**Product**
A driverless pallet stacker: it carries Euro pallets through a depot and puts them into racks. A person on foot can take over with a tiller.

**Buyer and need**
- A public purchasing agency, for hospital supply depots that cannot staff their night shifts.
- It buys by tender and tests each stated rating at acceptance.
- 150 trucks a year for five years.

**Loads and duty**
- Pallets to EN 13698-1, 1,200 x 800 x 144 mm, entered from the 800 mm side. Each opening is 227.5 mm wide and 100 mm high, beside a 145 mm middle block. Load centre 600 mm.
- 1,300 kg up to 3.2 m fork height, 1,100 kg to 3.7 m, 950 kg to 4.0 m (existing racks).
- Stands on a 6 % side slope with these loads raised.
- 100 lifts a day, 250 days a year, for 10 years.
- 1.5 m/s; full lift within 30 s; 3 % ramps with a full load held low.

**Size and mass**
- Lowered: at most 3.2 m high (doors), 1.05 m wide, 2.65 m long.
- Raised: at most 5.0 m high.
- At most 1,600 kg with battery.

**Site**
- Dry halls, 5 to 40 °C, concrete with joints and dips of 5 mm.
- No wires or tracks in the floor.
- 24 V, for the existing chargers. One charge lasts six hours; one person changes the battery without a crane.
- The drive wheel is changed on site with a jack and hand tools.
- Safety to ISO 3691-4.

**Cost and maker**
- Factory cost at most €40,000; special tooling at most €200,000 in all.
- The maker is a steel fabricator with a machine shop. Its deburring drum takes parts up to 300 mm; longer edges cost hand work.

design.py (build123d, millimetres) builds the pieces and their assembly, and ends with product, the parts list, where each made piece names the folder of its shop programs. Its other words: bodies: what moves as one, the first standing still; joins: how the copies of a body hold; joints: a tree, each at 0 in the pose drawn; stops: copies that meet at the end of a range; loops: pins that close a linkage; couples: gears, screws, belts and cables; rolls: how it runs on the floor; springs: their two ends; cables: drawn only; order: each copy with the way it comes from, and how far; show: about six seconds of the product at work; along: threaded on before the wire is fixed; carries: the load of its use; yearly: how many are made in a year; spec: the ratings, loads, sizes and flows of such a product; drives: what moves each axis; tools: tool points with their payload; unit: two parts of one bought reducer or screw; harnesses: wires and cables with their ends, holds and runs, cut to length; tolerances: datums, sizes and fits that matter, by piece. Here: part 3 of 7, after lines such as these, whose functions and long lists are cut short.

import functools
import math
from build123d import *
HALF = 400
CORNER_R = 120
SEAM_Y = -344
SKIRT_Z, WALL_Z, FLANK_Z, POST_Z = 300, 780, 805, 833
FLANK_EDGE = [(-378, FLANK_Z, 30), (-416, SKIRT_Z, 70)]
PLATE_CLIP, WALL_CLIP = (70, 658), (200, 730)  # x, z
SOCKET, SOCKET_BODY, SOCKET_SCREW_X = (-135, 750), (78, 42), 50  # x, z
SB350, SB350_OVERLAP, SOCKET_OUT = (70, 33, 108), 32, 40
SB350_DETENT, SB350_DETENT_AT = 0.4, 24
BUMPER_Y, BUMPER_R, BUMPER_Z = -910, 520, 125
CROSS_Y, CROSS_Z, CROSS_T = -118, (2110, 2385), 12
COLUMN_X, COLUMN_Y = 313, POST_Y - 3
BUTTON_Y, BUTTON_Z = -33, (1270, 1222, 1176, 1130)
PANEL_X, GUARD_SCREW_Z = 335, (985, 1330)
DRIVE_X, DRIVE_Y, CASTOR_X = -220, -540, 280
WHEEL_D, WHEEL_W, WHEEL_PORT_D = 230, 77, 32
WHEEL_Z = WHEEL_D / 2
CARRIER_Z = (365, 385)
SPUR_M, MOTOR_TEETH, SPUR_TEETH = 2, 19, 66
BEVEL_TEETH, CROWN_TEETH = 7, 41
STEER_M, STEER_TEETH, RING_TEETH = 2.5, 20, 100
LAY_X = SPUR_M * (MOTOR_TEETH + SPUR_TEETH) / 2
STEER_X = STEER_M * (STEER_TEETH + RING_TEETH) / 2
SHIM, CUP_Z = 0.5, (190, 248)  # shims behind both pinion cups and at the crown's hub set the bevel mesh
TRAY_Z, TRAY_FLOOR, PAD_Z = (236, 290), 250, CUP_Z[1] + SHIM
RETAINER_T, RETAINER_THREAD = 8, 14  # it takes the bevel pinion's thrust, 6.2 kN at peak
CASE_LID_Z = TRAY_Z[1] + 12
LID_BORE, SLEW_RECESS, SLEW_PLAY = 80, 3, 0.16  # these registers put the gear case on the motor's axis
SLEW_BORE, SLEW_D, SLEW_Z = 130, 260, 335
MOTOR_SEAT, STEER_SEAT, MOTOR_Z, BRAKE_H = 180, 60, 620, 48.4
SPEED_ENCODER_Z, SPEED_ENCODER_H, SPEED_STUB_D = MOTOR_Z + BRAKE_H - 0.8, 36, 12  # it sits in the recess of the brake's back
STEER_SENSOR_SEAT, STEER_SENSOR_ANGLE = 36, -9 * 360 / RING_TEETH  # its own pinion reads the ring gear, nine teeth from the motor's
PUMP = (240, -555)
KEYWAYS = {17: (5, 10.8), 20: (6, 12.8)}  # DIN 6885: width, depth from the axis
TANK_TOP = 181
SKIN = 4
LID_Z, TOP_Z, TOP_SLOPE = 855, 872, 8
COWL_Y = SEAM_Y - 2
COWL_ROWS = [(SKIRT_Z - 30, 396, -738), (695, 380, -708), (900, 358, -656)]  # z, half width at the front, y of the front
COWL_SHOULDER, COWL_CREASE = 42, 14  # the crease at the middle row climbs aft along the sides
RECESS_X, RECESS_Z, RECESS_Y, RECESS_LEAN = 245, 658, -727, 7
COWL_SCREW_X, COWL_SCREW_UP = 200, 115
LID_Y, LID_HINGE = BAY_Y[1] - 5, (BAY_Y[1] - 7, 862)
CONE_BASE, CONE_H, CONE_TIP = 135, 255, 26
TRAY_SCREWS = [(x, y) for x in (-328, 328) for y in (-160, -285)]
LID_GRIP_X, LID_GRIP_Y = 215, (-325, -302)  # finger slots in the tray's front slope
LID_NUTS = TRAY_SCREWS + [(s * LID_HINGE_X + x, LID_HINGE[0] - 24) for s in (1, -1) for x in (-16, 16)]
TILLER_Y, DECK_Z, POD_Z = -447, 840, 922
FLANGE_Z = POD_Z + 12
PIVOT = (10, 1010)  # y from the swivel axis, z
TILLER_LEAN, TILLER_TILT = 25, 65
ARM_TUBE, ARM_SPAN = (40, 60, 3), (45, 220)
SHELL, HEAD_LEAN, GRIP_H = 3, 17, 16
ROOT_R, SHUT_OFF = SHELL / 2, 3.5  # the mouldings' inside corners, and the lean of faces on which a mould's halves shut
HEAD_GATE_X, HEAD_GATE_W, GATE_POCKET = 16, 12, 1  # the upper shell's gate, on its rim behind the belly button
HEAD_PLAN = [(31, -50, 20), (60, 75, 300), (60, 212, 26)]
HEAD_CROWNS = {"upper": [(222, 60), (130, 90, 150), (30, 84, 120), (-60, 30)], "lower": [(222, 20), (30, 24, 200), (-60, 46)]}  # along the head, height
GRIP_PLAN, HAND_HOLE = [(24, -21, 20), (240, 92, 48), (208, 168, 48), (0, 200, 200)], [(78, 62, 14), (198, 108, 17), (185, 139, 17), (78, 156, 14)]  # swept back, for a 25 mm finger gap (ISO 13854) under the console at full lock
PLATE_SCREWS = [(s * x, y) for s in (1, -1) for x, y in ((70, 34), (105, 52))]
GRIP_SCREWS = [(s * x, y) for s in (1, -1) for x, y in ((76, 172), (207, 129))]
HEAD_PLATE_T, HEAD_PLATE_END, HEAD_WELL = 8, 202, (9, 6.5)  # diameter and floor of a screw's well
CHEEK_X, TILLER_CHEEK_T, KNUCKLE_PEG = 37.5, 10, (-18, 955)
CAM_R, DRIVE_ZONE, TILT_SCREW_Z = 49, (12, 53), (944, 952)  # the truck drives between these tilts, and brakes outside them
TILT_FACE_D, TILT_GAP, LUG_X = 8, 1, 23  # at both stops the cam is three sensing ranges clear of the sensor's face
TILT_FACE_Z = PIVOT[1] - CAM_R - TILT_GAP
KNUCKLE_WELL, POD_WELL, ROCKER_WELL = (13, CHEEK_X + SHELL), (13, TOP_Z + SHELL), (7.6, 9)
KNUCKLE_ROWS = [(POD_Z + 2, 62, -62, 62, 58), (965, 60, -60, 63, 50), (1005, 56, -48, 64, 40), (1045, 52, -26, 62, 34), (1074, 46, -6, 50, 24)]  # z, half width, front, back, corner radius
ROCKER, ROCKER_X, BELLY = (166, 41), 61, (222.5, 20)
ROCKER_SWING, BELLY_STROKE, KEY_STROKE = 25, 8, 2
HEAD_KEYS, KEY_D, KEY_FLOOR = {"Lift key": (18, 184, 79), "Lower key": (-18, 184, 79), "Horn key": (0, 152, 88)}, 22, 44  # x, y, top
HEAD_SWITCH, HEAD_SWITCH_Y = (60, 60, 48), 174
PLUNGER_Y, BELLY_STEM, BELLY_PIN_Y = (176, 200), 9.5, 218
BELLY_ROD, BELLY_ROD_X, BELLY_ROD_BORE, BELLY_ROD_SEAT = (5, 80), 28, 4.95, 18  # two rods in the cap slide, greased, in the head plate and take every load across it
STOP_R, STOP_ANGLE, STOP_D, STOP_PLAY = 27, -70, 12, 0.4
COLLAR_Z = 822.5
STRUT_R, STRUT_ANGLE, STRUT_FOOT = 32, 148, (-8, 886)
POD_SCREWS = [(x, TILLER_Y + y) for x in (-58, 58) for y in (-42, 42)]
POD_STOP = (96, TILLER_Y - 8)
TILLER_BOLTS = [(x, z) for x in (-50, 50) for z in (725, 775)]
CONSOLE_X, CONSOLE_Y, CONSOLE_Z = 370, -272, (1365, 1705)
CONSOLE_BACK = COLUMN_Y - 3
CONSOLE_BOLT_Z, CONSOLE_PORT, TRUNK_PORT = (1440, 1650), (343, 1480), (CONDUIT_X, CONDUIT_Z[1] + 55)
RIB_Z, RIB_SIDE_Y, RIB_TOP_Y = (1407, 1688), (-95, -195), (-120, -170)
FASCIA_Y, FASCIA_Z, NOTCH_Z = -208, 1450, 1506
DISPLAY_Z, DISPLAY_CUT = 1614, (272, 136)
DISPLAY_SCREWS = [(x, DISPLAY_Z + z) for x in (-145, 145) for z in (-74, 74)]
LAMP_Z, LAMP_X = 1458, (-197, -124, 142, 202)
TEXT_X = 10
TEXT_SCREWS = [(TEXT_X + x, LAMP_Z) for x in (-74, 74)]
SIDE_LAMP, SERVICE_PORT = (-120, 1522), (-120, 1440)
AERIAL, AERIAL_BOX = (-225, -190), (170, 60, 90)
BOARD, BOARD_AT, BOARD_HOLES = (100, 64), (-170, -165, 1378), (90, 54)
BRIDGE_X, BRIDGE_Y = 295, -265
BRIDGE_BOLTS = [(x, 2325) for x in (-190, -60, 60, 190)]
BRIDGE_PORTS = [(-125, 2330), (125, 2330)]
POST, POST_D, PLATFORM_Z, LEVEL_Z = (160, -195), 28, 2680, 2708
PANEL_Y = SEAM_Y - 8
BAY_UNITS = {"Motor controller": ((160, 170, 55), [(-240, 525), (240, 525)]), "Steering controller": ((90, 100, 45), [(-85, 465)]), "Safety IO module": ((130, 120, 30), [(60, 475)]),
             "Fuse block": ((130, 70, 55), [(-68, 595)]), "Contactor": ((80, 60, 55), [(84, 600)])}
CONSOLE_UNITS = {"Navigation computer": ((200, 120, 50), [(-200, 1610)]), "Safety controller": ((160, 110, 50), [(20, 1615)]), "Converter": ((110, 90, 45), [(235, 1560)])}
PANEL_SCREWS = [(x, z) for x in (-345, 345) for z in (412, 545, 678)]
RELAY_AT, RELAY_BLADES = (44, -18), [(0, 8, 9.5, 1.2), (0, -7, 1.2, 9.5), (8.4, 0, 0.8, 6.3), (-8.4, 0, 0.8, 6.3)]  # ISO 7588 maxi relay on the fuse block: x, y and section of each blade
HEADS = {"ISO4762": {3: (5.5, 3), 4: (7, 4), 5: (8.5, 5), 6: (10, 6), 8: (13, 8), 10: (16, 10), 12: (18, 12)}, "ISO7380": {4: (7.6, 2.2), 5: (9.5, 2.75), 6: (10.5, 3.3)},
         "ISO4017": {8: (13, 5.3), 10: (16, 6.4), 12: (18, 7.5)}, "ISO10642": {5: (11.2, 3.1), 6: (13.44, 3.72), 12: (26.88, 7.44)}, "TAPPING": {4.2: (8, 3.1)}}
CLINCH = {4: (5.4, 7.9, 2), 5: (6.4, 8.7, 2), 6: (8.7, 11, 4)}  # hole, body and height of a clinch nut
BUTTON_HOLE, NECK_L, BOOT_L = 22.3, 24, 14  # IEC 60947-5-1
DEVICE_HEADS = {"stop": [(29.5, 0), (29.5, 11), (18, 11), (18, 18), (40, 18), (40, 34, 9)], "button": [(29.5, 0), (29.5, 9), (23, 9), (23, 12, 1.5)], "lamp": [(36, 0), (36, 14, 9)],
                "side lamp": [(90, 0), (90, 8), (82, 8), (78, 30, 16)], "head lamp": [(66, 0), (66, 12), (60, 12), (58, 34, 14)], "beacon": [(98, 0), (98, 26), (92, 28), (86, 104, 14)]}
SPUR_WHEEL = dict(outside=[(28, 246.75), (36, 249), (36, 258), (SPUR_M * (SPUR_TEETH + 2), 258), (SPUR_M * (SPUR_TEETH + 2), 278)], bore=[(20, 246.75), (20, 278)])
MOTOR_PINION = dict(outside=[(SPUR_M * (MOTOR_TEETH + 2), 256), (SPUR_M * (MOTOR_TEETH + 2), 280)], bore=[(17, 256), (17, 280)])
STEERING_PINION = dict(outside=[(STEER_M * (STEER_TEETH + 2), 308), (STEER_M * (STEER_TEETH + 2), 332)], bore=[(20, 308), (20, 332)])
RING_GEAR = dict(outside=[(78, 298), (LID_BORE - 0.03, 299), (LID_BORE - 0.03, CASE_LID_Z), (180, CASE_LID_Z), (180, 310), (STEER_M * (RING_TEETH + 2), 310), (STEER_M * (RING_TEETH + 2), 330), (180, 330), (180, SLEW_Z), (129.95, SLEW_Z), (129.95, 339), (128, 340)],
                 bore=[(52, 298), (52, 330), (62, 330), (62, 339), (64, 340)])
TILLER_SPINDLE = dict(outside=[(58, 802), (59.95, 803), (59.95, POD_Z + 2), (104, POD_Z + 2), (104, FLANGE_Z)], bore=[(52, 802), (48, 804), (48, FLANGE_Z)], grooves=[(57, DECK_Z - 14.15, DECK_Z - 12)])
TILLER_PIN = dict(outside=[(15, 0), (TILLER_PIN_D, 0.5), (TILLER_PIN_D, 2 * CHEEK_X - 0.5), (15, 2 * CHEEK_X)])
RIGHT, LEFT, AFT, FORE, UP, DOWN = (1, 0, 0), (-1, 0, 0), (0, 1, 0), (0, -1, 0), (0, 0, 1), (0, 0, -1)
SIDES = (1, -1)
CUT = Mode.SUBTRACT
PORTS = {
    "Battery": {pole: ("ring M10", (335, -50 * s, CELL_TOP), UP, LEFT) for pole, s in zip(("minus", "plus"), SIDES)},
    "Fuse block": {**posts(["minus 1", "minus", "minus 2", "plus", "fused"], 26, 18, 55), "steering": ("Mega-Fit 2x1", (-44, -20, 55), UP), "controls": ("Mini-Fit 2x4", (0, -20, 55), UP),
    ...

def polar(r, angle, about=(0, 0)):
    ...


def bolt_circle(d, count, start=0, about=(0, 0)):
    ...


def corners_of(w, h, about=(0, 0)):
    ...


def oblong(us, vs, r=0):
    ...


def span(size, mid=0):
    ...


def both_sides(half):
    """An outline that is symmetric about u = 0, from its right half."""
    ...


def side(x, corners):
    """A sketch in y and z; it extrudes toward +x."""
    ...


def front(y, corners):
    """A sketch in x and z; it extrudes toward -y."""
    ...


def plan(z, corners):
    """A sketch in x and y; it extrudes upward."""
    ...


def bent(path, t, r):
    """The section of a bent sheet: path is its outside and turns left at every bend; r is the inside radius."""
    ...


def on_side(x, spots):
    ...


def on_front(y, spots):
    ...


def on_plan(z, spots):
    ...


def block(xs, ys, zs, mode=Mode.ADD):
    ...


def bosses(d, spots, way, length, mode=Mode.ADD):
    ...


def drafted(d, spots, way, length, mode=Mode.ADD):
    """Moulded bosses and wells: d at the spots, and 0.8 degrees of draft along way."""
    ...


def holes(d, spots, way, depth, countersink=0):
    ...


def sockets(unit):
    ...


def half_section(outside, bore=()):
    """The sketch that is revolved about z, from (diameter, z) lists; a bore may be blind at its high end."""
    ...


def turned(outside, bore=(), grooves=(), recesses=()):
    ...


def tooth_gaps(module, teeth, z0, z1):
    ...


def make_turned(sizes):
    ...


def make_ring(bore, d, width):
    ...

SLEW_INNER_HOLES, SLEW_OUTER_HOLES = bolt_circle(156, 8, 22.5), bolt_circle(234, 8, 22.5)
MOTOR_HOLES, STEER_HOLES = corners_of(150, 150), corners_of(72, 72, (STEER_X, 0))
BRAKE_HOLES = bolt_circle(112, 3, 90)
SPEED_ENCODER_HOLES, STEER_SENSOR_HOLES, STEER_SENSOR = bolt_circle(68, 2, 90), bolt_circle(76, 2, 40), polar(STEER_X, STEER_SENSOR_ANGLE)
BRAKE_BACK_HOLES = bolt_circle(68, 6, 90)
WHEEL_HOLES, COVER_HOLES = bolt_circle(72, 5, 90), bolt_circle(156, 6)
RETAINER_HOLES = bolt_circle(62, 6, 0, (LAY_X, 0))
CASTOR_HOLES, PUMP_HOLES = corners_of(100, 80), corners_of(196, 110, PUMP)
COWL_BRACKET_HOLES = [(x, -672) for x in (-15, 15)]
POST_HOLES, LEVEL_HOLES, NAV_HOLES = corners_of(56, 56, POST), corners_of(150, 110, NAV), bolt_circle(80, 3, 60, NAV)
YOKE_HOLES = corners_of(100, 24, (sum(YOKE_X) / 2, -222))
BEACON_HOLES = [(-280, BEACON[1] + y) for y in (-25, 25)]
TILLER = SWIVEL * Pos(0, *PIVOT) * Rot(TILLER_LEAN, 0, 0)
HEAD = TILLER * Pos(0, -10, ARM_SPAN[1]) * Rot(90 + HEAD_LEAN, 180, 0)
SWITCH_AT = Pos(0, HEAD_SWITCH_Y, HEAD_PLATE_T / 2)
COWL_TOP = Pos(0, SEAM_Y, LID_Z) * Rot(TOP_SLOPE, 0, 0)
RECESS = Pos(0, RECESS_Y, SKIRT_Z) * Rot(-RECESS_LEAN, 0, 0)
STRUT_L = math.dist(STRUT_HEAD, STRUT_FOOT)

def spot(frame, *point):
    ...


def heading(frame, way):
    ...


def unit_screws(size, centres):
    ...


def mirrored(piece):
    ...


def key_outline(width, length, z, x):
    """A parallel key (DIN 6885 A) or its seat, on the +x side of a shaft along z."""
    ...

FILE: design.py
def make_drive_wheel():
    w = WHEEL_W / 2
    with BuildPart() as wheel:
        turned([(WHEEL_D, -w, 6), (WHEEL_D, w, 6)], [(166, -w), (156, -4), (40, -4), (40, 8), (156, 8), (166, w)])
        holes(13, on_plan(-4, WHEEL_HOLES), UP, 12)
    return wheel.part


def make_crown_wheel():
    slope = BEVEL_TEETH / CROWN_TEETH
    with BuildPart() as crown:
        turned([(45, 59.25 + SHIM), (45, 93), (86, 93), (90, LAY_X + 45 * slope), (130, LAY_X + 65 * slope), (130, 110), (45, 114), (45, 120)], [(30, 59.25 + SHIM), (30, 120)])
        block((0, 18.3), span(8), (59, 120), CUT)
    return crown.part


def make_bevel_pinion():
    slope = BEVEL_TEETH / CROWN_TEETH
    with BuildPart() as pinion:
        turned([(90 * slope - 0.4, WHEEL_Z + 45), (130 * slope - 0.4, WHEEL_Z + 65), (21, 183), (27, 183), (27, 191.25), (20.02, 191.25), (20.02, 246), (20, 247), (20, 277.5), (16, 277.5), (16, 288)])
        extrude(key_outline(6, 20, 264, 6.5), 6, mode=CUT)
    return pinion.part


def make_bearing_retainer():
    with BuildPart() as retainer:
        bosses(79, [(LAY_X, 0, PAD_Z)], UP, RETAINER_T)
        holes(41, [(LAY_X, 0, PAD_Z)], UP, RETAINER_T)
        holes(5.5, on_plan(PAD_Z + RETAINER_T, RETAINER_HOLES), DOWN, RETAINER_T, countersink=HEADS["ISO10642"][5][0])
    return retainer.part


def make_gear(blank, module, teeth, keyway=None):
    rim = [z for d, z in blank["outside"] if d == module * (teeth + 2)]
    with BuildPart() as gear:
        turned(**blank)
        tooth_gaps(module, teeth, *rim)
        if keyway:
            block((0, keyway[1]), span(keyway[0]), (blank["bore"][0][1], blank["bore"][-1][1]), CUT)
    return gear.part


def make_spur_wheel():
    return make_gear(SPUR_WHEEL, SPUR_M, SPUR_TEETH, KEYWAYS[20])


def make_motor_pinion():
    return make_gear(MOTOR_PINION, SPUR_M, MOTOR_TEETH, KEYWAYS[17])


def make_steering_pinion():
    return make_gear(STEERING_PINION, STEER_M, STEER_TEETH, KEYWAYS[20])


def make_ring_gear():
    with BuildPart() as gear:
        add(make_gear(RING_GEAR, STEER_M, RING_TEETH))
        holes(9, on_plan(SLEW_Z, SLEW_INNER_HOLES), DOWN, SLEW_Z - CASE_LID_Z)
    return gear.part


def make_slewing_inner_ring():
    z = SLEW_Z
    with BuildPart() as ring:
        turned([(195, z), (195, z + 9), (207, z + 15), (195, z + 21), (195, z + 28)], [(SLEW_BORE, z), (SLEW_BORE, z + 28)])
        holes(9, on_plan(z, SLEW_INNER_HOLES), UP, 28)
    return ring.part


def make_slewing_outer_ring():
    z, top = SLEW_Z + 2, CARRIER_Z[0] + SLEW_RECESS
    with BuildPart() as ring:
        turned([(SLEW_D, z), (SLEW_D, top)], [(195.2, z), (195.2, z + 7), (207.2, z + 13), (195.2, z + 19), (195.2, top)])
        holes(9, on_plan(z, SLEW_OUTER_HOLES), UP, top - z)
        holes(14, on_plan(z, SLEW_OUTER_HOLES), UP, 9)
    return ring.part


def make_traction_motor():
    z = CARRIER_Z[1]
    with BuildPart() as motor:
        turned([(MOTOR_SEAT - 0.05, z - 4), (MOTOR_SEAT - 0.05, z), (170, z), (170, MOTOR_Z, 8)])
        extrude(plan(z, oblong(span(184), span(184), 16)), 14)
        block((-100, -60), span(96), (560, 605))  # terminal board
        revolve(half_section([(45.1, z - 4), (45.1, z + 30), (101, z + 30), (101, MOTOR_Z - 30), (20.1, MOTOR_Z - 30), (20.1, MOTOR_Z)]), Axis.Z, mode=CUT)
        holes(11, on_plan(z, MOTOR_HOLES), UP, 14)
        holes(6, on_plan(MOTOR_Z, BRAKE_HOLES), DOWN, 16)
        sockets("Traction motor")
    return motor.part


def make_traction_rotor():
    z, end = CARRIER_Z[1], SPEED_ENCODER_Z + SPEED_ENCODER_H + 10
    with BuildPart() as rotor:
        turned([(16, 252), (17, 252.5), (17, 280), (43, 280), (45, 282), (45, z + 30.1), (100, z + 30.1), (100, MOTOR_Z - 30.1), (20, MOTOR_Z - 30.1), (20, MOTOR_Z + 26),
                (SPEED_STUB_D, MOTOR_Z + 26), (SPEED_STUB_D, end - 0.5), (SPEED_STUB_D - 1, end)], grooves=[(16.2, 254.9, 256)])
        extrude(key_outline(5, 18, 268, 5.5), 5, mode=CUT)
        extrude(key_outline(6, 20, MOTOR_Z + 12, 6.5), 6, mode=CUT)
        block((-SPEED_STUB_D, 1 - SPEED_STUB_D / 2), span(SPEED_STUB_D), (end - 12, end), CUT)  # flat for the speed encoder's set screw
    return rotor.part


def make_brake_body():
    with BuildPart() as body:
        turned([(128, 16.2), (128, BRAKE_H - 1.3), (125.4, BRAKE_H)], [(35, 16.2), (35, BRAKE_H - 0.8), (80.6, BRAKE_H - 0.8), (80.6, BRAKE_H)])
        bosses(10, on_plan(0, BRAKE_HOLES), UP, 17)
        holes(6.4, on_plan(0, BRAKE_HOLES), UP, BRAKE_H)
        holes(3, on_plan(SPEED_ENCODER_Z - MOTOR_Z, BRAKE_BACK_HOLES), DOWN, 8)
        block(span(4.6), span(6, -64), span(2.8, 25.9), CUT)  # the leads come out here
    return body.part


def make_brake_armature():
    with BuildPart() as plate:
        turned([(127, 9), (127, 16)], [(35, 9), (35, 16)])
        holes(10.4, on_plan(9, BRAKE_HOLES), UP, 7)
    return plate.part


def make_brake_disc():
    with BuildPart() as disc:
        turned([(100, 0), (100, 9), (34, 9), (34, 20)], [(20, 0), (20, 20)])
        block(span(KEYWAYS[20][0]), (0, KEYWAYS[20][1]), (0, 20), CUT)
    return disc.part


def make_speed_encoder():
    with BuildPart() as encoder:
        turned([(58, 1), (58, SPEED_ENCODER_H, 2)])
        extrude(plan(0, oblong(span(30), span(78), 14)), 1)  # stator coupling
        holes(22.2, [(0, 0, 0)], UP, SPEED_ENCODER_H)
        holes(3.4, on_plan(0, SPEED_ENCODER_HOLES), UP, 1)
        sockets("Speed encoder")
    return encoder.part


def make_speed_encoder_hub():
    with BuildPart() as hub:
        turned([(22, 2), (22, SPEED_ENCODER_H + 8)], [(SPEED_STUB_D, 2), (SPEED_STUB_D, SPEED_ENCODER_H + 8)])
        holes(3, [(0, 0, SPEED_ENCODER_H + 4)], LEFT, 11)
    return hub.part


def make_steering_sensor():
    z = CARRIER_Z[1]
    with BuildPart() as sensor:
        turned([(STEER_SENSOR_SEAT - 0.05, z - 12), (STEER_SENSOR_SEAT - 0.05, z), (58, z), (58, z + 85, 3)])
        with BuildSketch(Plane.XY.offset(z)):
            SlotCenterPoint((0, 0), STEER_SENSOR_HOLES[0], 16)
        extrude(amount=4)
        revolve(half_section([(25.1, z - 12), (25.1, z + 15), (42.1, z + 15), (42.1, z + 40)]), Axis.Z, mode=CUT)
        holes(5.5, on_plan(z, STEER_SENSOR_HOLES), UP, 4)
        sockets("Steering sensor")
    return sensor.part


def make_steering_motor():
    z = CARRIER_Z[1]
    with BuildPart() as motor:
        turned([(STEER_SEAT - 0.05, z - 12), (STEER_SEAT - 0.05, z), (80, z), (80, z + 85), (74, z + 85), (74, z + 215), (60, z + 215), (60, z + 245, 4)])
        extrude(plan(z, oblong(span(90), span(90), 8)), 10)
        revolve(half_section([(25.1, z - 12), (25.1, z + 15), (50.1, z + 15), (50.1, z + 40)]), Axis.Z, mode=CUT)
        holes(6.6, [(x - STEER_X, y, z) for x, y in STEER_HOLES], UP, 10)
        sockets("Steering motor")
    return motor.part


def make_steering_shaft(collar=50):
    z = CARRIER_Z[1]
    with BuildPart() as shaft:
        turned([(20, 304), (20, 332), (25, 332), (25, z + 15.1), (collar, z + 15.1), (collar, z + 39.9)], grooves=[(19, 306.7, 308)])
        extrude(key_outline(6, 20, 320, 6.5), 6, mode=CUT)
    return shaft.part


def make_pump_unit():
    with BuildPart() as pump:
        extrude(plan(0, oblong(span(216), span(134), 10)), 6)
        extrude(plan(6, oblong(span(180), (-100, 90), 30)), TANK_TOP - 6)  # tank
        extrude(plan(26, oblong((-115, 128), span(90), 12)), TANK_TOP - 26)  # its wings, between the screws
        bosses(22, [(0, -83, TANK_TOP)], UP, 16)  # filler and breather
        block(span(130), span(130), (TANK_TOP, TANK_TOP + 50))  # pump and valve block
        bosses(36, [(65, 0, TANK_TOP + 25)], RIGHT, 40)  # lowering valve
        bosses(24, [PORTS["Pump unit"]["pressure"][1]], FORE, 12)  # pressure sensor
        turned([(125, TANK_TOP + 50), (125, TANK_TOP + 229, 10)])
        block((-78, -35), span(96), (TANK_TOP + 69, TANK_TOP + 114))  # terminal board
        holes(9, [(x - PUMP[0], y - PUMP[1], 0) for x, y in PUMP_HOLES], UP, 6)
        sockets("Pump unit")
    return pump.part


def make_horn():
    return make_turned(dict(outside=[(6, -12), (6, 0), (24, 0), (24, 8), (64, 14), (64, 36, 6)]))


def make_controller_plate():
    with BuildPart() as plate:
        extrude(front(SEAM_Y, oblong(span(716), (398, 692), 8)), SEAM_Y - PANEL_Y)
        holes(6.6, on_front(SEAM_Y, PANEL_SCREWS), FORE, SEAM_Y - PANEL_Y)
        holes(5, on_front(SEAM_Y, [PLATE_CLIP, *(p for unit in BAY_UNITS.values() for p in unit_screws(*unit))]), FORE, SEAM_Y - PANEL_Y)
    return plate.part


def make_cased_unit(name, size):
    """A bought controller, converter or switch box on its mounting flange."""
    w, h, depth = size
    with BuildPart() as unit:
        extrude(plan(0, oblong(span(w), span(h), 5)), depth)
        chamfer(unit.edges().group_by(Axis.Z)[-1], 2)
        extrude(plan(0, oblong(span(w + 24), span(h - 10), 3)), 4)
        holes(5.5, on_plan(0, unit_screws(size, [(0, 0)])), UP, 4)
        sockets(name)
    return unit.part


def make_key_relay():
    with BuildPart() as relay:
        extrude(plan(0, oblong(span(28), span(28), 2)), 26)
        for x, y, w, t in RELAY_BLADES:
            block(span(w, x), span(t, y), (-12, 0))
    return relay.part


def make_fuse_block():
    size = BAY_UNITS["Fuse block"][0]
    with BuildPart() as unit:
        add(make_cased_unit("Fuse block", size))
        with Locations((*RELAY_AT, size[2])):
            add(make_key_relay(), mode=CUT)
    return unit.part


def make_battery_socket():
    width, height, length = SB350
    with BuildPart() as socket:
        extrude(plan(0, oblong(span(2 * SOCKET_SCREW_X + 16), span(SOCKET_BODY[1] + 10), 4)), 4)
        extrude(plan(SOCKET_OUT - length, oblong(*map(span, SOCKET_BODY), 4)), length)
        extrude(plan(SOCKET_OUT - length, oblong(span(width), span(height), 3)), SB350_OVERLAP, mode=CUT)
        block(span(17), span(height + 2 * SB350_DETENT + 0.2), span(4.2, SOCKET_OUT - length + SB350_OVERLAP - SB350_DETENT_AT), CUT)
        holes(6.6, [(s * SOCKET_SCREW_X, 0, 0) for s in SIDES], UP, 4)
    return socket.part


def make_battery_plug():
    width, height, length = SB350
    with BuildPart() as plug:
        extrude(plan(-length, oblong(span(width), span(height), 3)), length)
        extrude(plan(-20, oblong(span(width + 10), span(height + 10), 6)), 8)  # grip
        bead = [(height / 2, -2), (height / 2 + SB350_DETENT, 0), (height / 2 + SB350_DETENT, 1.6), (height / 2, 2)]
        extrude(side(-8, both_sides([(y, SB350_DETENT_AT - length + z) for y, z in bead])), 16)
    return plug.part


# ---------------------------------------------------------------- covers: cowl, top cover and tray of thermoformed ABS, and the steel battery lid

def crease(part, edge):
    """The angle between the two faces at an edge."""
    a, b = (f.normal_at(edge @ 0.5) for f in part.faces() if any(edge.is_same(e) for e in f.edges()))
    return a.get_angle(b)

@functools.cache
def cowl_body(inset=0):
    """The cowl as a solid, inset from its outside; it runs past the trimmed edges at the back and below."""
    back = COWL_Y + 25
    with BuildPart() as body:
        loft([Pos(0, y, z + inset * (k == 0)) * Rot(rise, 0, 0) * plan(0, both_sides([(x - inset, inset, CORNER_R - inset), (HALF - inset, (back - y) / math.cos(math.radians(rise)))]))
              for k, ((z, x, y), rise) in enumerate(zip(COWL_ROWS, (0, COWL_CREASE, 0)))], ruled=True)
        split(bisect_by=Plane(COWL_TOP * Pos(0, 0, -inset)), keep=Keep.BOTTOM)
        fillet([e for e in body.faces().sort_by(Axis.Z)[-1].edges() if e.center().Y < back - 1], COWL_SHOULDER - inset)
        height = RECESS_Z - SKIRT_Z
        panel = lambda out, grow: RECESS * front(inset - out, both_sides([(RECESS_X + grow, -60), (RECESS_X + grow, height + grow, 22 + grow), (0, height - 28 + grow, 1500 - grow)]))
        with BuildPart(mode=CUT) as recess:
            loft([panel(0, 0.5 * inset), panel(40, 0.5 * inset + 30)], ruled=True)
            fillet([e for e in recess.faces().sort_by(Axis((0, 0, 0), heading(RECESS, AFT)))[-1].edges() if e.center().Z > SKIRT_Z], 3 + inset)
        fillet([e for e in body.edges() if abs(e.center().X) < RECESS_X + 45 and e.center().Y < DRIVE_Y and SKIRT_Z < e.center().Z < WALL_Z and crease(body.part, e) > 25], 14 - inset)
    return body.part


COWL_EDGE = [(SEAM_Y + 40, FLANK_Z + 2), (FLANK_EDGE[0][0] - 2, FLANK_Z + 2, FLANK_EDGE[0][2] + 2), (FLANK_EDGE[1][0] - 2, SKIRT_Z + 2, FLANK_EDGE[1][2] - 2)]
COWL_NOTCH = oblong(span(290), (-545, SEAM_Y + 60), 30)


def make_cowl():
    with BuildPart() as cowl:
        add(cowl_body())
        add(cowl_body(SKIN), mode=CUT)
        extrude(side(0, [*COWL_EDGE, (BUMPER_Y, SKIRT_Z + 2), (BUMPER_Y, 0), (SEAM_Y + 40, 0)]), HALF + 5, both=True, mode=CUT)
        split(bisect_by=Plane.XZ.offset(-COWL_Y), keep=Keep.TOP)
        extrude(plan(WALL_Z, COWL_NOTCH), 100, mode=CUT)
        holes(7, [spot(RECESS, s * COWL_SCREW_X, -1, COWL_SCREW_UP) for s in SIDES], heading(RECESS, AFT), SKIN + 2)
    return cowl.part


def make_cowl_bracket():
    _, y, z = spot(RECESS, 0, SKIN, COWL_SCREW_UP + 16)
    heel = y - (z - CARRIER_Z[1]) * math.tan(math.radians(RECESS_LEAN))
    with BuildPart() as bracket:
        extrude(side(-28, bent([(y, z), (heel, CARRIER_Z[1]), (-660, CARRIER_Z[1])], 3, 4)), 56)
        holes(6.6, on_plan(CARRIER_Z[1], COWL_BRACKET_HOLES), UP, 3)
        holes(CLINCH[6][0], [spot(RECESS, 0, SKIN, COWL_SCREW_UP)], heading(RECESS, AFT), 3)
    return bracket.part


@functools.cache
def top_cover_body(inset=0):
    with BuildPart() as body:
        loft([COWL_TOP * plan(-6, both_sides([(346 - 1.4 * inset, -300 + 1.4 * inset, 95 - inset), (358 - 1.4 * inset, -1 - 0.95 * inset, 20 - 0.8 * inset)])),
              plan(TOP_Z - 1 - inset, both_sides([(286 - 0.4 * inset, -590 + 0.4 * inset, 70 - inset / 2), (335 - 0.4 * inset, -354 - 0.6 * inset, 20 - inset / 2)]))], ruled=True)
        fillet(body.faces().sort_by(Axis.Z)[-1].edges(), 12 - inset)
    return body.part


TOP_OPENING = oblong(span(224), (-505, SEAM_Y + 40), 20)  # open to the rear, so that the cowl draws off with the tiller in place


def make_top_cover():
    with BuildPart() as cover:
        add(top_cover_body())
        add(top_cover_body(SKIN), mode=CUT)
        split(bisect_by=Plane(COWL_TOP), keep=Keep.TOP)
        extrude(plan(DECK_Z, TOP_OPENING), TOP_Z - DECK_Z, mode=CUT)
    return cover.part


def make_cover_spacer():
    return make_ring(7, 16, TOP_Z - DECK_Z)


def make_battery_lid():
    with BuildPart() as lid:
        extrude(front(LID_Y, bent([(HALF, FLANK_Z), (HALF, LID_Z), (-HALF, LID_Z), (-HALF, FLANK_Z)], 2, COWL_SHOULDER - 2)), LID_Y - SEAM_Y - 5)
        holes(CLINCH[5][0], on_plan(LID_Z, LID_NUTS), DOWN, 2)
    return lid.part


TRAY_EDGE = oblong(span(684), (-338, LID_Y - 40))
LID_GRIPS = [oblong(span(100, s * LID_GRIP_X), LID_GRIP_Y, 10) for s in SIDES]


@functools.cache
def lid_tray_body(inset=0):
    """A raised rim round a shallow tray, on its flange."""
    z, (y0, y1) = LID_Z + 3 - inset, (TRAY_EDGE[0][1], TRAY_EDGE[2][1])
    ring = lambda up, x, fore, aft, r, k: plan(z + up, oblong(span(2 * (x - k * inset)), (y0 + fore + k * inset, y1 - aft - k * inset), r - k * inset))
    shift = 0.09 * inset  # keeps the wall even on the flat front slope and the steep rear one
    with BuildPart() as body:
        loft([ring(0, 316, 5 - shift, 5 + shift, 40, 0.45), ring(34, 286, 45 - shift, 27 + shift, 30, 0.45)], ruled=True)
        loft([ring(20, 246, 79, 61, 15, -0.41), ring(34, 260, 65, 47, 22, -0.41)], ruled=True, mode=CUT)
        fillet(body.faces().sort_by(Axis.Z)[-1].edges(), 9 - inset)
        block(span(760), (y0 - 40, y1 + 40), (z - 20, z))
    return body.part


def make_lid_tray():
    with BuildPart() as tray:
        add(lid_tray_body())
        add(lid_tray_body(3), mode=CUT)
        extrude(plan(LID_Z - 1, TRAY_EDGE), 60, mode=Mode.INTERSECT)
        holes(5.5, on_plan(LID_Z, TRAY_SCREWS), UP, 3)
        for grip in LID_GRIPS:
            extrude(plan(LID_Z, grip), 40, mode=CUT)
    return tray.part


def make_hinge_fixed_leaf():
    with BuildPart() as leaf:
        block(span(56), (4, 7), (7, 34))
        for x in (-28, 14):
            bosses(12, [(x, 0, 0)], RIGHT, 14)
            block((x, x + 14), (2, 7), (0, 8))
        bosses(6, [(-14, 0, 0)], RIGHT, 28)
        holes(5.5, [(x, 4, 24) for x in (-16, 16)], AFT, 3)
    return leaf.part


def make_hinge_lid_leaf():
    with BuildPart() as leaf:
        block(span(56), (-34, -7), (-7, -4))
        bosses(12, [(-13.9, 0, 0)], RIGHT, 27.8)
        block(span(27.8), (-8, 0), (-7, -2))
        holes(6, [(-14, 0, 0)], RIGHT, 28)
        holes(5.5, [(x, -24, -7) for x in (-16, 16)], UP, 3)
    return leaf.part


def make_marker_cone():
    with BuildPart() as cone:
        extrude(plan(0, oblong(span(CONE_BASE), span(CONE_BASE), 10)), 8)
        turned([(100, 8), (CONE_TIP, CONE_H)])
        revolve(half_section([(98, 0), (CONE_TIP - 4, CONE_H - 3)]), Axis.Z, mode=CUT)
    return cone.part


# ---------------------------------------------------------------- tiller

def make_tiller_bracket():
    with BuildPart() as bracket:
        extrude(side(-72, bent([(SEAM_Y, 702), (SEAM_Y, DECK_Z), (TILLER_Y - 62, DECK_Z)], 10, 16)), 144)
        holes(9, on_front(SEAM_Y, TILLER_BOLTS), FORE, 10)
        holes(76.4, [(0, TILLER_Y, DECK_Z)], DOWN, 10)
        holes(6, on_plan(DECK_Z, POD_SCREWS), DOWN, 10)
        holes(5, [(s * 54, TILLER_Y, DECK_Z) for s in SIDES], DOWN, 10)
    return bracket.part


def make_swivel_stop():
    with BuildPart() as stop:
        turned([(102, POD_Z - 9), (102, POD_Z - 1)], [(80.2, POD_Z - 9), (80.2, POD_Z - 1)])
        block(span(110), (-55, 8), (DECK_Z, POD_Z), CUT)
    return stop.part


def make_swivel_dog():
    with BuildPart() as dog:
        block(span(16), (-51, -41), (POD_Z - 8, POD_Z + 2))
    return dog.part


def make_tiller_spindle():
    with BuildPart() as spindle:
        turned(**TILLER_SPINDLE)
        holes(6, [(-30, *STRUT_FOOT)], RIGHT, 60)
    return spindle.part


def make_flanged_bush(bore, d, flange_d, flange, length):
    return make_turned(dict(outside=[(d, -length), (d, 0), (flange_d, 0), (flange_d, flange)], bore=[(bore, -length), (bore, flange)]))


def make_angle_sensor():
    with BuildPart() as sensor:
        turned([(92, 804), (92, 820)])
        extrude(plan(804, oblong(span(122), span(16), 7)), 16)
        bosses(12, [(s * 54, 0, 820) for s in SIDES], UP, 10)
        holes(70.2, [(0, 0, 804)], UP, 16)
        holes(5.5, [(s * 54, 0, 804) for s in SIDES], UP, 26)
    return sensor.part


def make_angle_sensor_ring():
    with BuildPart() as ring:
        turned([(70, 804), (70, 825.5)], [(60, 804), (60, 825.5)])
        holes(3, [(0, 0, COLLAR_Z)], FORE, 35)
    return ring.part


def make_tiller_cheek():
    x = -TILLER_CHEEK_T / 2
    with BuildPart() as cheek:
        extrude(side(x, [(-34, FLANGE_Z), (34, FLANGE_Z), (34, PIVOT[1] + 22, 20), (-9, PIVOT[1] + 22, 18)]), TILLER_CHEEK_T)
        for d, spots in ((16, [PIVOT]), (STOP_D, [polar(STOP_R, STOP_ANGLE, PIVOT)]), (5.5, [KNUCKLE_PEG]), (4.2, [(PIVOT[0], z) for z in TILT_SCREW_Z])):
            holes(d, on_side(x, spots), RIGHT, TILLER_CHEEK_T)  # the sensor's screws have play, to set its gap
        extrude(side(x, oblong(span(20, PIVOT[0]), (TILT_FACE_Z - 2, TILT_FACE_Z + 8), 4)), TILLER_CHEEK_T, mode=CUT)  # keeps steel out of the sensor's field
        holes(5, [(0, *PIVOT)], UP, 22)  # set screw for the tiller pin
    return cheek.part


def make_tilt_sensor():
    x = CHEEK_X - TILLER_CHEEK_T
    with BuildPart() as sensor:
        extrude(plan(FLANGE_Z + 6, oblong((x - 15, x), span(16, PIVOT[0]), 2)), TILT_FACE_Z - 3 - FLANGE_Z - 6)
        bosses(TILT_FACE_D, [(LUG_X, PIVOT[0], TILT_FACE_Z)], DOWN, 3)
        holes(3, [(x, PIVOT[0], z) for z in TILT_SCREW_Z], LEFT, 9)
    return sensor.part


def make_tiller_lug():
    middle, half = STOP_ANGLE - TILLER_LEAN - TILLER_TILT / 2, TILLER_TILT / 2 - math.degrees(STOP_PLAY / STOP_R)
    with BuildPart() as lug:
        bosses(78, [(-3, 0, 0)], RIGHT, 6)
        extrude(side(-3, oblong(span(48), (0, 85), 6)), 6)
        revolve(Rot(-90 - TILLER_LEAN - DRIVE_ZONE[1], 0, 0) * plan(0, oblong((-3, 3), (30, CAM_R))), Axis.X, DRIVE_ZONE[1] - DRIVE_ZONE[0])  # the tilt sensor's cam
        with BuildSketch(Plane.YZ):
            SlotArc(Edge.make_three_point_arc(*[polar(STOP_R, middle + k * half) for k in (1, 0, -1)]), STOP_D + 2 * STOP_PLAY)
        extrude(amount=3, both=True, mode=CUT)
        holes(18, [(-3, 0, 0)], RIGHT, 6)
        holes(6, [(-3, *polar(STRUT_R, STRUT_ANGLE - TILLER_LEAN))], RIGHT, 6)
    return lug.part


def make_tiller_arm():
    w, depth, wall = ARM_TUBE
    with BuildPart() as arm:
        extrude(plan(ARM_SPAN[0], oblong(span(w), span(depth), 2 * wall)), ARM_SPAN[1] - ARM_SPAN[0])
        extrude(plan(ARM_SPAN[0], oblong(span(w - 2 * wall), span(depth - 2 * wall), wall)), ARM_SPAN[1] - ARM_SPAN[0], mode=CUT)
    return arm.part


def make_tiller_pin():
    with BuildPart() as pin:
        turned(**TILLER_PIN)
        holes(6, [(0, 0, 0)], UP, 14)
        holes(6, [(0, 0, 2 * CHEEK_X)], DOWN, 14)
    return pin.part


def make_gas_spring_tube():
    with BuildPart() as tube:
        turned([(5.5, 4), (5.5, 12), (15, 14), (15, 86)])
        holes(6.1, [(0, 0, 86)], DOWN, 62)
        bosses(12, [(-3, 0, 0)], RIGHT, 6)
        holes(6.1, [(-3, 0, 0)], RIGHT, 6)
    return tube.part


def make_gas_spring_rod():
    with BuildPart() as rod:
        turned([(6, 62), (6, STRUT_L - 8), (5.5, STRUT_L - 7), (5.5, STRUT_L - 4)])
        bosses(12, [(-3, 0, STRUT_L)], RIGHT, 6)
        holes(6.1, [(-3, 0, STRUT_L)], RIGHT, 6)
    return rod.part


def make_strut_spacer():
    return make_ring(6.4, 10, 16)


@functools.cache
def knuckle_body(inset=0):
    """The right half of the cover round the tiller's pivot, as a solid; it parts on x = 0.2."""
    with BuildPart() as body:
        loft([plan(z, [(-2, y0 + inset), (x - inset, y0 + inset + (x + 2 - inset) * math.tan(math.radians(SHUT_OFF)), r - inset), (x - inset, y1 - inset - 1.5, r - inset), (-2, y1 - inset)]) for z, x, y0, y1, r in KNUCKLE_ROWS])
        split(bisect_by=Plane(Pos(0, 0, KNUCKLE_ROWS[-1][0] - 0.3 - inset) * Rot(0, SHUT_OFF, 0)), keep=Keep.BOTTOM)
        fillet([e for e in body.faces().sort_by(Axis.Z)[-1].edges() if e.center().X > -1], 12 - inset)
        if not inset:
            split(bisect_by=Plane(Pos(0, 0, KNUCKLE_ROWS[0][0] + 0.2) * Rot(0, -1, 0)), keep=Keep.TOP)
            split(bisect_by=Plane.YZ.offset(0.2), keep=Keep.TOP)
    return body.part


@functools.cache
def make_right_knuckle_shell():
    with BuildPart() as shell:
        add(knuckle_body())
        with BuildPart(mode=CUT):
            add(knuckle_body(SHELL))
            drafted(KNUCKLE_WELL[0] + 5, [(CHEEK_X, *PIVOT)], RIGHT, 30, CUT)
            drafted(5, [(CHEEK_X - 5, *KNUCKLE_PEG)], RIGHT, 35, CUT)  # this peg keeps the shell from turning on its screw
        extrude(side(0, [(-80, 972), (-20, 972), (30, 1040), (30, 1090), (-80, 1090)]), 27.5, taper=1, mode=CUT)  # the arm swings here
        drafted(KNUCKLE_WELL[0], [(KNUCKLE_WELL[1], *PIVOT)], RIGHT, 30, CUT)
        holes(6.6, [(CHEEK_X, *PIVOT)], RIGHT, SHELL)
    return shell.part


def make_left_knuckle_shell():
    return mirrored(make_right_knuckle_shell())


@functools.cache
def head_body(half, inset=0):
    """Half of the tiller head as a solid, on its parting face: a hump between two loop grips."""
    inward = lambda face, by: Face(face.outer_wire().offset_2d(-by)) if by else face
    with BuildPart() as grips:
        extrude(inward(plan(0, both_sides(GRIP_PLAN)), inset), GRIP_H - inset, dir=UP, taper=2)
        for s in SIDES:
            extrude(inward(plan(GRIP_H, [(s * x, y, r) for x, y, r in HAND_HOLE]), -inset), GRIP_H, dir=DOWN, taper=2, mode=CUT)
        fillet(grips.faces().sort_by(Axis.Z)[-1].edges(), 13 - inset)
    with BuildPart() as body:
        extrude(inward(plan(0, both_sides(HEAD_PLAN)), inset), 95, dir=UP, taper=3)
        extrude(side(0, [(-60, -1), (222, -1), *((y, z - inset, *r) for y, z, *r in HEAD_CROWNS[half])]), 70, both=True, mode=Mode.INTERSECT)
        crown = [e for f in body.faces() if f.normal_at().Z > 0.5 for e in f.edges()]
        fillet([e for e in crown if sum(e.is_same(other) for other in crown) == 1], 14 - inset)
        hump = body.part
        add(grips.part)
        fillet([e for e in new_edges(hump, grips.part, combined=body.part) if e.center().Z > 1], ROOT_R + inset)
    return body.part


def head_shell(half, boss):
    """The hollow half with its screw bosses, notched for the arm."""
    arm = (HEAD * Rot(0, 180 * (half == "lower"), 0)).inverse() * TILLER
    w, depth = ARM_TUBE[0] / 2 + 0.3, (ARM_TUBE[1] / 2 + 0.3) * (1 if half == "upper" else -1)
    with BuildPart() as shell:
        add(head_body(half))
        with BuildPart(mode=CUT):
            add(head_body(half, SHELL))
            drafted(boss, on_plan(0, GRIP_SCREWS) + on_plan(HEAD_PLATE_T / 2, PLATE_SCREWS), UP, GRIP_H, CUT)
        extrude(arm * plan(ARM_SPAN[0], both_sides([(w + 1.5, -depth), (w, depth, 5)])), ARM_SPAN[1] - ARM_SPAN[0], mode=CUT)
        for s in SIDES:
            extrude(Pos(s * BELLY_ROD_X, 0, 0) * front(BELLY[0], both_sides([(3.4, 0), (3.2, 3.2, 2.5)])), 20, mode=CUT)  # for the belly button's rods
    return shell.part


def upper_head_shot():
    with BuildPart() as shell:
        add(head_shell("upper", 8))
        holes(3.3, on_plan(0, GRIP_SCREWS + PLATE_SCREWS), UP, GRIP_H - SHELL)
        drafted(KEY_D + 0.4, [(x, y, 90) for x, y, _ in HEAD_KEYS.values()], DOWN, 35, CUT)
        extrude(front(BELLY[0], both_sides([(7.5, 0), (6.8, BELLY[1] + 7, 6)])), 20, mode=CUT)  # for the belly button's stem
    return shell.part


def make_upper_head_shell():
    with BuildPart() as shell:
        add(upper_head_shot())
        holes(11, [(-70, *ROCKER)], RIGHT, 140)
    return shell.part


def make_lower_head_shell():
    with BuildPart() as shell:
        add(head_shell("lower", HEAD_WELL[0] + 4.5))
        drafted(HEAD_WELL[0], on_plan(HEAD_WELL[1], GRIP_SCREWS + PLATE_SCREWS), UP, GRIP_H, CUT)
        holes(4.5, on_plan(0, GRIP_SCREWS + PLATE_SCREWS), UP, HEAD_WELL[1])
        block((-BELLY_ROD_X, HEAD_GATE_W / 2 + 2 - HEAD_GATE_X), (HEAD_PLATE_END, BELLY[0]), (0, GATE_POCKET), CUT)  # takes the vestige of the upper shell's gate
    return shell.part


def make_head_plate():
    tongue = ARM_TUBE[0] / 2 - ARM_TUBE[2] - 0.1
    with BuildPart() as plate:
        extrude(plan(-HEAD_PLATE_T / 2, both_sides([(tongue, -30), (tongue, 1.3), (40, 1.3), (116, 45, 6), (112, 63, 6), (46, 54, 8), (46, HEAD_PLATE_END, 6)])), HEAD_PLATE_T)
        extrude(plan(-HEAD_PLATE_T / 2, oblong(span(44), (76, 215), 8)), HEAD_PLATE_T, mode=CUT)
        holes(BELLY_ROD[0] + 0.2, [(s * BELLY_ROD_X, HEAD_PLATE_END, 0) for s in SIDES], FORE, 52)
        holes(4.5, on_plan(-HEAD_PLATE_T / 2, PLATE_SCREWS), UP, HEAD_PLATE_T)
        holes(5, on_plan(-HEAD_PLATE_T / 2, unit_screws(HEAD_SWITCH, [(0, HEAD_SWITCH_Y)])), UP, HEAD_PLATE_T)
    return plate.part


def rocker_dog(r, half_angle, play=0):
    return side(12 - play, [ROCKER, *(polar(r, 180 + k * half_angle, ROCKER) for k in (-1, 0, 1))]), 8 + 2 * play


def make_head_switch():
    with BuildPart() as switch:
        with Locations(SWITCH_AT):
            add(make_cased_unit("Head switch", HEAD_SWITCH))
        holes(14.1, [(-HEAD_SWITCH[0] / 2, *ROCKER)], RIGHT, HEAD_SWITCH[0])
        extrude(*rocker_dog(15, 10 + ROCKER_SWING, 0.1), mode=CUT)
        block(span(12.1), (PLUNGER_Y[0] - BELLY_STROKE, PLUNGER_Y[1]), span(12.1, BELLY[1]), CUT)
        holes(7.1, [(0, PLUNGER_Y[1], BELLY[1])], AFT, 10)
        for x, y, _ in HEAD_KEYS.values():
            block(span(10.1, x), span(10.1, y), (KEY_FLOOR, KEY_FLOOR + 3 + KEY_STROKE), CUT)
            holes(7.1, [(x, y, KEY_FLOOR)], UP, 10)
    return switch.part


def make_rocker_hub():
    with BuildPart() as hub:
        bosses(14, [(-HEAD_SWITCH[0] / 2, *ROCKER)], RIGHT, HEAD_SWITCH[0])
        extrude(*rocker_dog(14, 10))
        block(span(HEAD_SWITCH[0]), span(6.96, ROCKER[0]), span(6.96, ROCKER[1]), CUT)
    return hub.part


def make_belly_plunger():
    with BuildPart() as plunger:
        block(span(12), PLUNGER_Y, span(12, BELLY[1]))
        bosses(7, [(0, PLUNGER_Y[1], BELLY[1])], AFT, BELLY[0] + BELLY_CAP[1] - SHELL - PLUNGER_Y[1])
        holes(2, [(-4, BELLY_PIN_Y, BELLY[1])], RIGHT, 8)
    return plunger.part


def make_head_key(name):
    low = KEY_FLOOR + KEY_STROKE
    with BuildPart() as key:
        block(span(10), span(10), (low, low + 3))
        turned([(7, low), (7, low + 9), (KEY_D, low + 9), (KEY_D, HEAD_KEYS[name][2], 3)])
    return key.part


def make_rocker_shaft():
    with BuildPart() as shaft:
        block(span(2 * ROCKER_X + 12), span(7), span(7))
        for s in SIDES:
            holes(3, [(s * (ROCKER_X + 6), 0, 0)], (-s, 0, 0), 7)
    return shaft.part


def cap_body(corners, height, edge, inset=0):
    """A moulded cap as a solid, on its open face."""
    with BuildPart() as body:
        extrude(plan(0, [(x - math.copysign(inset, x), y - math.copysign(inset, y), r - inset) for x, y, r in corners]), height - inset, taper=3)
        fillet(body.faces().sort_by(Axis.Z)[-1].edges(), edge - inset)
    return body.part


ROCKER_CAP, BELLY_CAP = (oblong(span(62), span(36), 16), 28, 7), (oblong(span(80), span(76), 18), 23, 13)
BELLY_ROD_HOLES = [(s * BELLY_ROD_X, BELLY[1]) for s in SIDES]


def make_travel_rocker():
    with BuildPart() as rocker:
        add(cap_body(*ROCKER_CAP))
        add(cap_body(*ROCKER_CAP, SHELL), mode=CUT)
        drafted(13.5, [(0, 0, 0)], UP, ROCKER_CAP[1] - 1)
        extrude(plan(0, oblong(span(7.24), span(7.24))), 6, taper=0.6, mode=CUT)
        drafted(ROCKER_WELL[0], [(0, 0, ROCKER_WELL[1])], UP, ROCKER_CAP[1], CUT)
        holes(3.4, [(0, 0, 0)], UP, ROCKER_WELL[1])
    return rocker.part


def belly_button_shot():
    with BuildPart() as button:
        add(cap_body(*BELLY_CAP))
        add(cap_body(*BELLY_CAP, SHELL), mode=CUT)
        drafted(12, [(0, 0, -BELLY_STEM)], UP, BELLY_STEM + BELLY_CAP[1] - 1)
        drafted(7, [(0, 0, BELLY_CAP[1] - SHELL)], DOWN, BELLY_STEM + BELLY_CAP[1], CUT)
        drafted(10, on_plan(0, BELLY_ROD_HOLES), UP, BELLY_CAP[1] - SHELL + 0.5)
        drafted(4, on_plan(BELLY_ROD_SEAT, BELLY_ROD_HOLES), DOWN, BELLY_ROD_SEAT, CUT)
    return button.part


def make_belly_button():
    with BuildPart() as button:
        add(belly_button_shot())
        holes(BELLY_ROD_BORE, on_plan(0, BELLY_ROD_HOLES), UP, BELLY_ROD_SEAT)
        holes(2, [(-8, 0, BELLY_PIN_Y - BELLY[0])], RIGHT, 16)  # this pin keeps it on the plunger
    return button.part


@functools.cache
def pod_body(inset=0):
    rim = both_sides([(150 - inset, -582 + inset, 95 - inset), (150 - inset, -347 - inset, 45 - inset)])
    with BuildPart() as body:
        loft([plan(TOP_Z + 2, rim), plan(POD_Z - inset, both_sides([(132 - inset, -545 + inset, 75 - inset), (132 - inset, -366 - inset, 40 - inset)]))], ruled=True)
        fillet(body.faces().sort_by(Axis.Z)[-1].edges(), 18 - inset)
        extrude(plan(TOP_Z, rim), 2)
    return body.part


def make_tiller_pod():
    with BuildPart() as pod:
        add(pod_body())
        with BuildPart(mode=CUT) as room:
            add(pod_body(SHELL))
            drafted(POD_WELL[0] + 5, on_plan(TOP_Z, POD_SCREWS), UP, POD_Z - TOP_Z, CUT)
            fillet([e for root in room.faces().sort_by(Axis.Z)[-1].inner_wires() for e in root.edges()], ROOT_R)
        holes(107, [(0, TILLER_Y, TOP_Z)], UP, POD_Z - TOP_Z)
        holes(6.6, on_plan(TOP_Z, POD_SCREWS), UP, SHELL)
        drafted(POD_WELL[0], on_plan(POD_WELL[1], POD_SCREWS), UP, POD_Z - DECK_Z, CUT)
        holes(BUTTON_HOLE, [(*POD_STOP, POD_Z)], DOWN, 4)
    return pod.part


# ---------------------------------------------------------------- console

def make_console_base():
    x, (z0, z1) = CONSOLE_X - 2, CONSOLE_Z
    with BuildPart() as base:
        extrude(side(-x, bent([(CONSOLE_Y + 2.5, z0), (COLUMN_Y, z0), (COLUMN_Y, z1 - 2)], 3, 3)), 2 * x)
        chamfer(base.edges().filter_by(Axis.Z).group_by(Axis.Y)[0], 6)
        holes(6.6, [(s * PANEL_X, COLUMN_Y, z) for s in SIDES for z in CONSOLE_BOLT_Z], FORE, 3)
        holes(30, [(s * CONSOLE_PORT[0], COLUMN_Y, CONSOLE_PORT[1]) for s in SIDES], FORE, 3)
        holes(60, on_front(COLUMN_Y, [TRUNK_PORT]), FORE, 3)
        holes(CLINCH[5][0], on_front(COLUMN_Y, [p for unit in CONSOLE_UNITS.values() for p in unit_screws(*unit)]), FORE, 3)
        holes(3, on_plan(z0, corners_of(*BOARD_HOLES, BOARD_AT)), UP, 3)
    return base.part


def make_console_rib():
    with BuildPart() as rib:
        block(span(12), (CONSOLE_BACK - 145, CONSOLE_BACK), span(30))
        holes(5, [(-6, y, 0) for y in RIB_SIDE_Y], RIGHT, 12)
        holes(5, [(0, y, 15) for y in RIB_TOP_Y], DOWN, 12)
    return rib.part


def display_cutout(y):
    extrude(front(y, oblong(span(DISPLAY_CUT[0]), span(DISPLAY_CUT[1], DISPLAY_Z), 3)), 2, mode=CUT)


def make_console_cover():
    x, y = CONSOLE_X, CONSOLE_Y
    with BuildPart() as cover:
        extrude(plan(CONSOLE_Z[0], bent([(-x, COLUMN_Y), (-x, y), (x, y), (x, COLUMN_Y)], 2, 6)), CONSOLE_Z[1] - CONSOLE_Z[0])
        display_cutout(y + 2)
        extrude(front(y + 2, oblong(span(132, TEXT_X), span(38, LAMP_Z), 2)), 2, mode=CUT)
        holes(CLINCH[4][0], on_front(y, DISPLAY_SCREWS + TEXT_SCREWS), AFT, 2)
        holes(BUTTON_HOLE, [(u, y, LAMP_Z) for u in LAMP_X], AFT, 2)
        holes(BUTTON_HOLE, [(-x, *SIDE_LAMP)], RIGHT, 2 * x)
        holes(BUTTON_HOLE, [(-x, *SERVICE_PORT)], RIGHT, 2)
        holes(5.5, [(-x, v, z) for v in RIB_SIDE_Y for z in RIB_Z], RIGHT, 2 * x)
    return cover.part


def make_console_fascia():
    x, y = CONSOLE_X + 2.3, CONSOLE_Y - 2
    with BuildPart() as fascia:
        extrude(plan(FASCIA_Z, bent([(-x, FASCIA_Y), (-x, y), (x, y), (x, FASCIA_Y)], 2, 8)), CONSOLE_Z[1] - FASCIA_Z)
        extrude(front(y + 2, both_sides([(274, FASCIA_Z), (232, NOTCH_Z, 20)])), 2, mode=CUT)
        display_cutout(y + 2)
        holes(4.5, on_front(y, DISPLAY_SCREWS), AFT, 2)
    return fascia.part


def make_console_lid():
    x, z = CONSOLE_X - 2.5, CONSOLE_Z[1] - 2
    with BuildPart() as lid:
        extrude(plan(z, both_sides([(x, CONSOLE_Y + 2.5, 7), (x, COLUMN_Y)])), 2)
        extrude(plan(z, oblong((115, 205), (-100, 0), 8)), 2, mode=CUT)  # cables from the mast head
        holes(5.5, [(s * (CONSOLE_X - 8), y, z) for s in SIDES for y in RIB_TOP_Y], UP, 2)
        holes(BUTTON_HOLE, [(*AERIAL, z)], UP, 2)
    return lid.part


def make_display():
    with BuildPart() as display:
        extrude(plan(0, oblong(span(306), span(166), 6)), 5)
        extrude(plan(-32, oblong(span(DISPLAY_CUT[0] - 2), span(DISPLAY_CUT[1] - 2), 3)), 32)
        block(span(265), span(125), (3, 5), CUT)
        holes(4.5, [(x, z - DISPLAY_Z, 0) for x, z in DISPLAY_SCREWS], UP, 5)
        sockets("Display")
    return display.part


def make_display_glass():
    with BuildPart() as glass:
        block(span(262), span(122), (3, 4.5))
    return glass.part


def make_text_display():
    with BuildPart() as display:
        extrude(plan(0, oblong(span(160), span(46), 6)), 4)
        extrude(plan(-22, oblong(span(130), span(36), 2)), 22)
        holes(4.5, [(x - TEXT_X, 0, 0) for x, _ in TEXT_SCREWS], UP, 4)
        sockets("Text display")
    return display.part


def make_interface_board():
    with BuildPart() as board:
        block(span(BOARD[0]), span(BOARD[1]), (0, 1.6))
        holes(3.2, on_plan(0, corners_of(*BOARD_HOLES)), UP, 1.6)
    return board.part


def make_standoff():
    with BuildPart() as standoff:
        extrude(plan(0, bolt_circle(6.35, 6)), 10)
        bosses(3, [(0, 0, 0)], DOWN, 3)
        holes(3, [(0, 0, 10)], DOWN, 7)
    return standoff.part


def make_panel_device(head):
    """A button, lamp or beacon on an M22 x 1.5 neck; the panel's face is z = 0."""
    boot = [(8, -NECK_L - BOOT_L), (12, -NECK_L)] if head == "head lamp" else []
    return make_turned(dict(outside=[*boot, (22, -NECK_L), (22, 0), *DEVICE_HEADS[head]]))


def make_key_switch():
    with BuildPart() as switch:
        add(make_panel_device("button"))
        extrude(side(-1, oblong(span(22), (10, 38), 6)), 2)
        sockets("Key switch")
    return switch.part


def make_aerial():
    width, depth, height = AERIAL_BOX
    with BuildPart() as aerial:
        extrude(plan(0, oblong(span(width), span(depth), 10)), height, taper=1)
        fillet(aerial.edges().group_by(Axis.Z)[-1], 6)
        bosses(22, [(0, 0, 0)], DOWN, NECK_L)
    return aerial.part


def make_button_station():
    with BuildPart() as station:
        block(span(36), span(40), (BUTTON_Z[-1] - 28, BUTTON_Z[0] + 28))
        holes(22, [(18, 0, z) for z in BUTTON_Z], LEFT, NECK_L)
        sockets("Button station")
    return station.part


# ---------------------------------------------------------------- mast head equipment

def make_sensor_bridge():
    y, z = CROSS_Y - CROSS_T, CROSS_Z[1]
    with BuildPart() as bridge:
        extrude(side(-BRIDGE_X, bent([(y, z - 90), (y, z), (BRIDGE_Y, z), (BRIDGE_Y, z - 80)], 4, 5)), 2 * BRIDGE_X)
        holes(9, on_front(y, BRIDGE_BOLTS), FORE, 4)
        holes(50, on_front(y, BRIDGE_PORTS), FORE, 4)  # clear the crossmember's grommets
        holes(CLINCH[6][0], on_plan(z, POST_HOLES + YOKE_HOLES + BEACON_HOLES), DOWN, 4)
        holes(22, [(*POST, z)], DOWN, 4)
    return bridge.part


def make_bridge_cheek():
    y, z = CROSS_Y - CROSS_T, CROSS_Z[1]
    with BuildPart() as cheek:
        extrude(side(-2, [(y, z - 90), (y, z, 9), (BRIDGE_Y, z, 9), (BRIDGE_Y, z - 45)]), 4)
    return cheek.part


def make_post_foot():
    with BuildPart() as foot:
        extrude(plan(CROSS_Z[1], oblong(span(76, POST[0]), span(76, POST[1]), 8)), 6)
        holes(6.6, on_plan(CROSS_Z[1], POST_HOLES), UP, 6)
        holes(22, [(*POST, CROSS_Z[1])], UP, 6)
    return foot.part
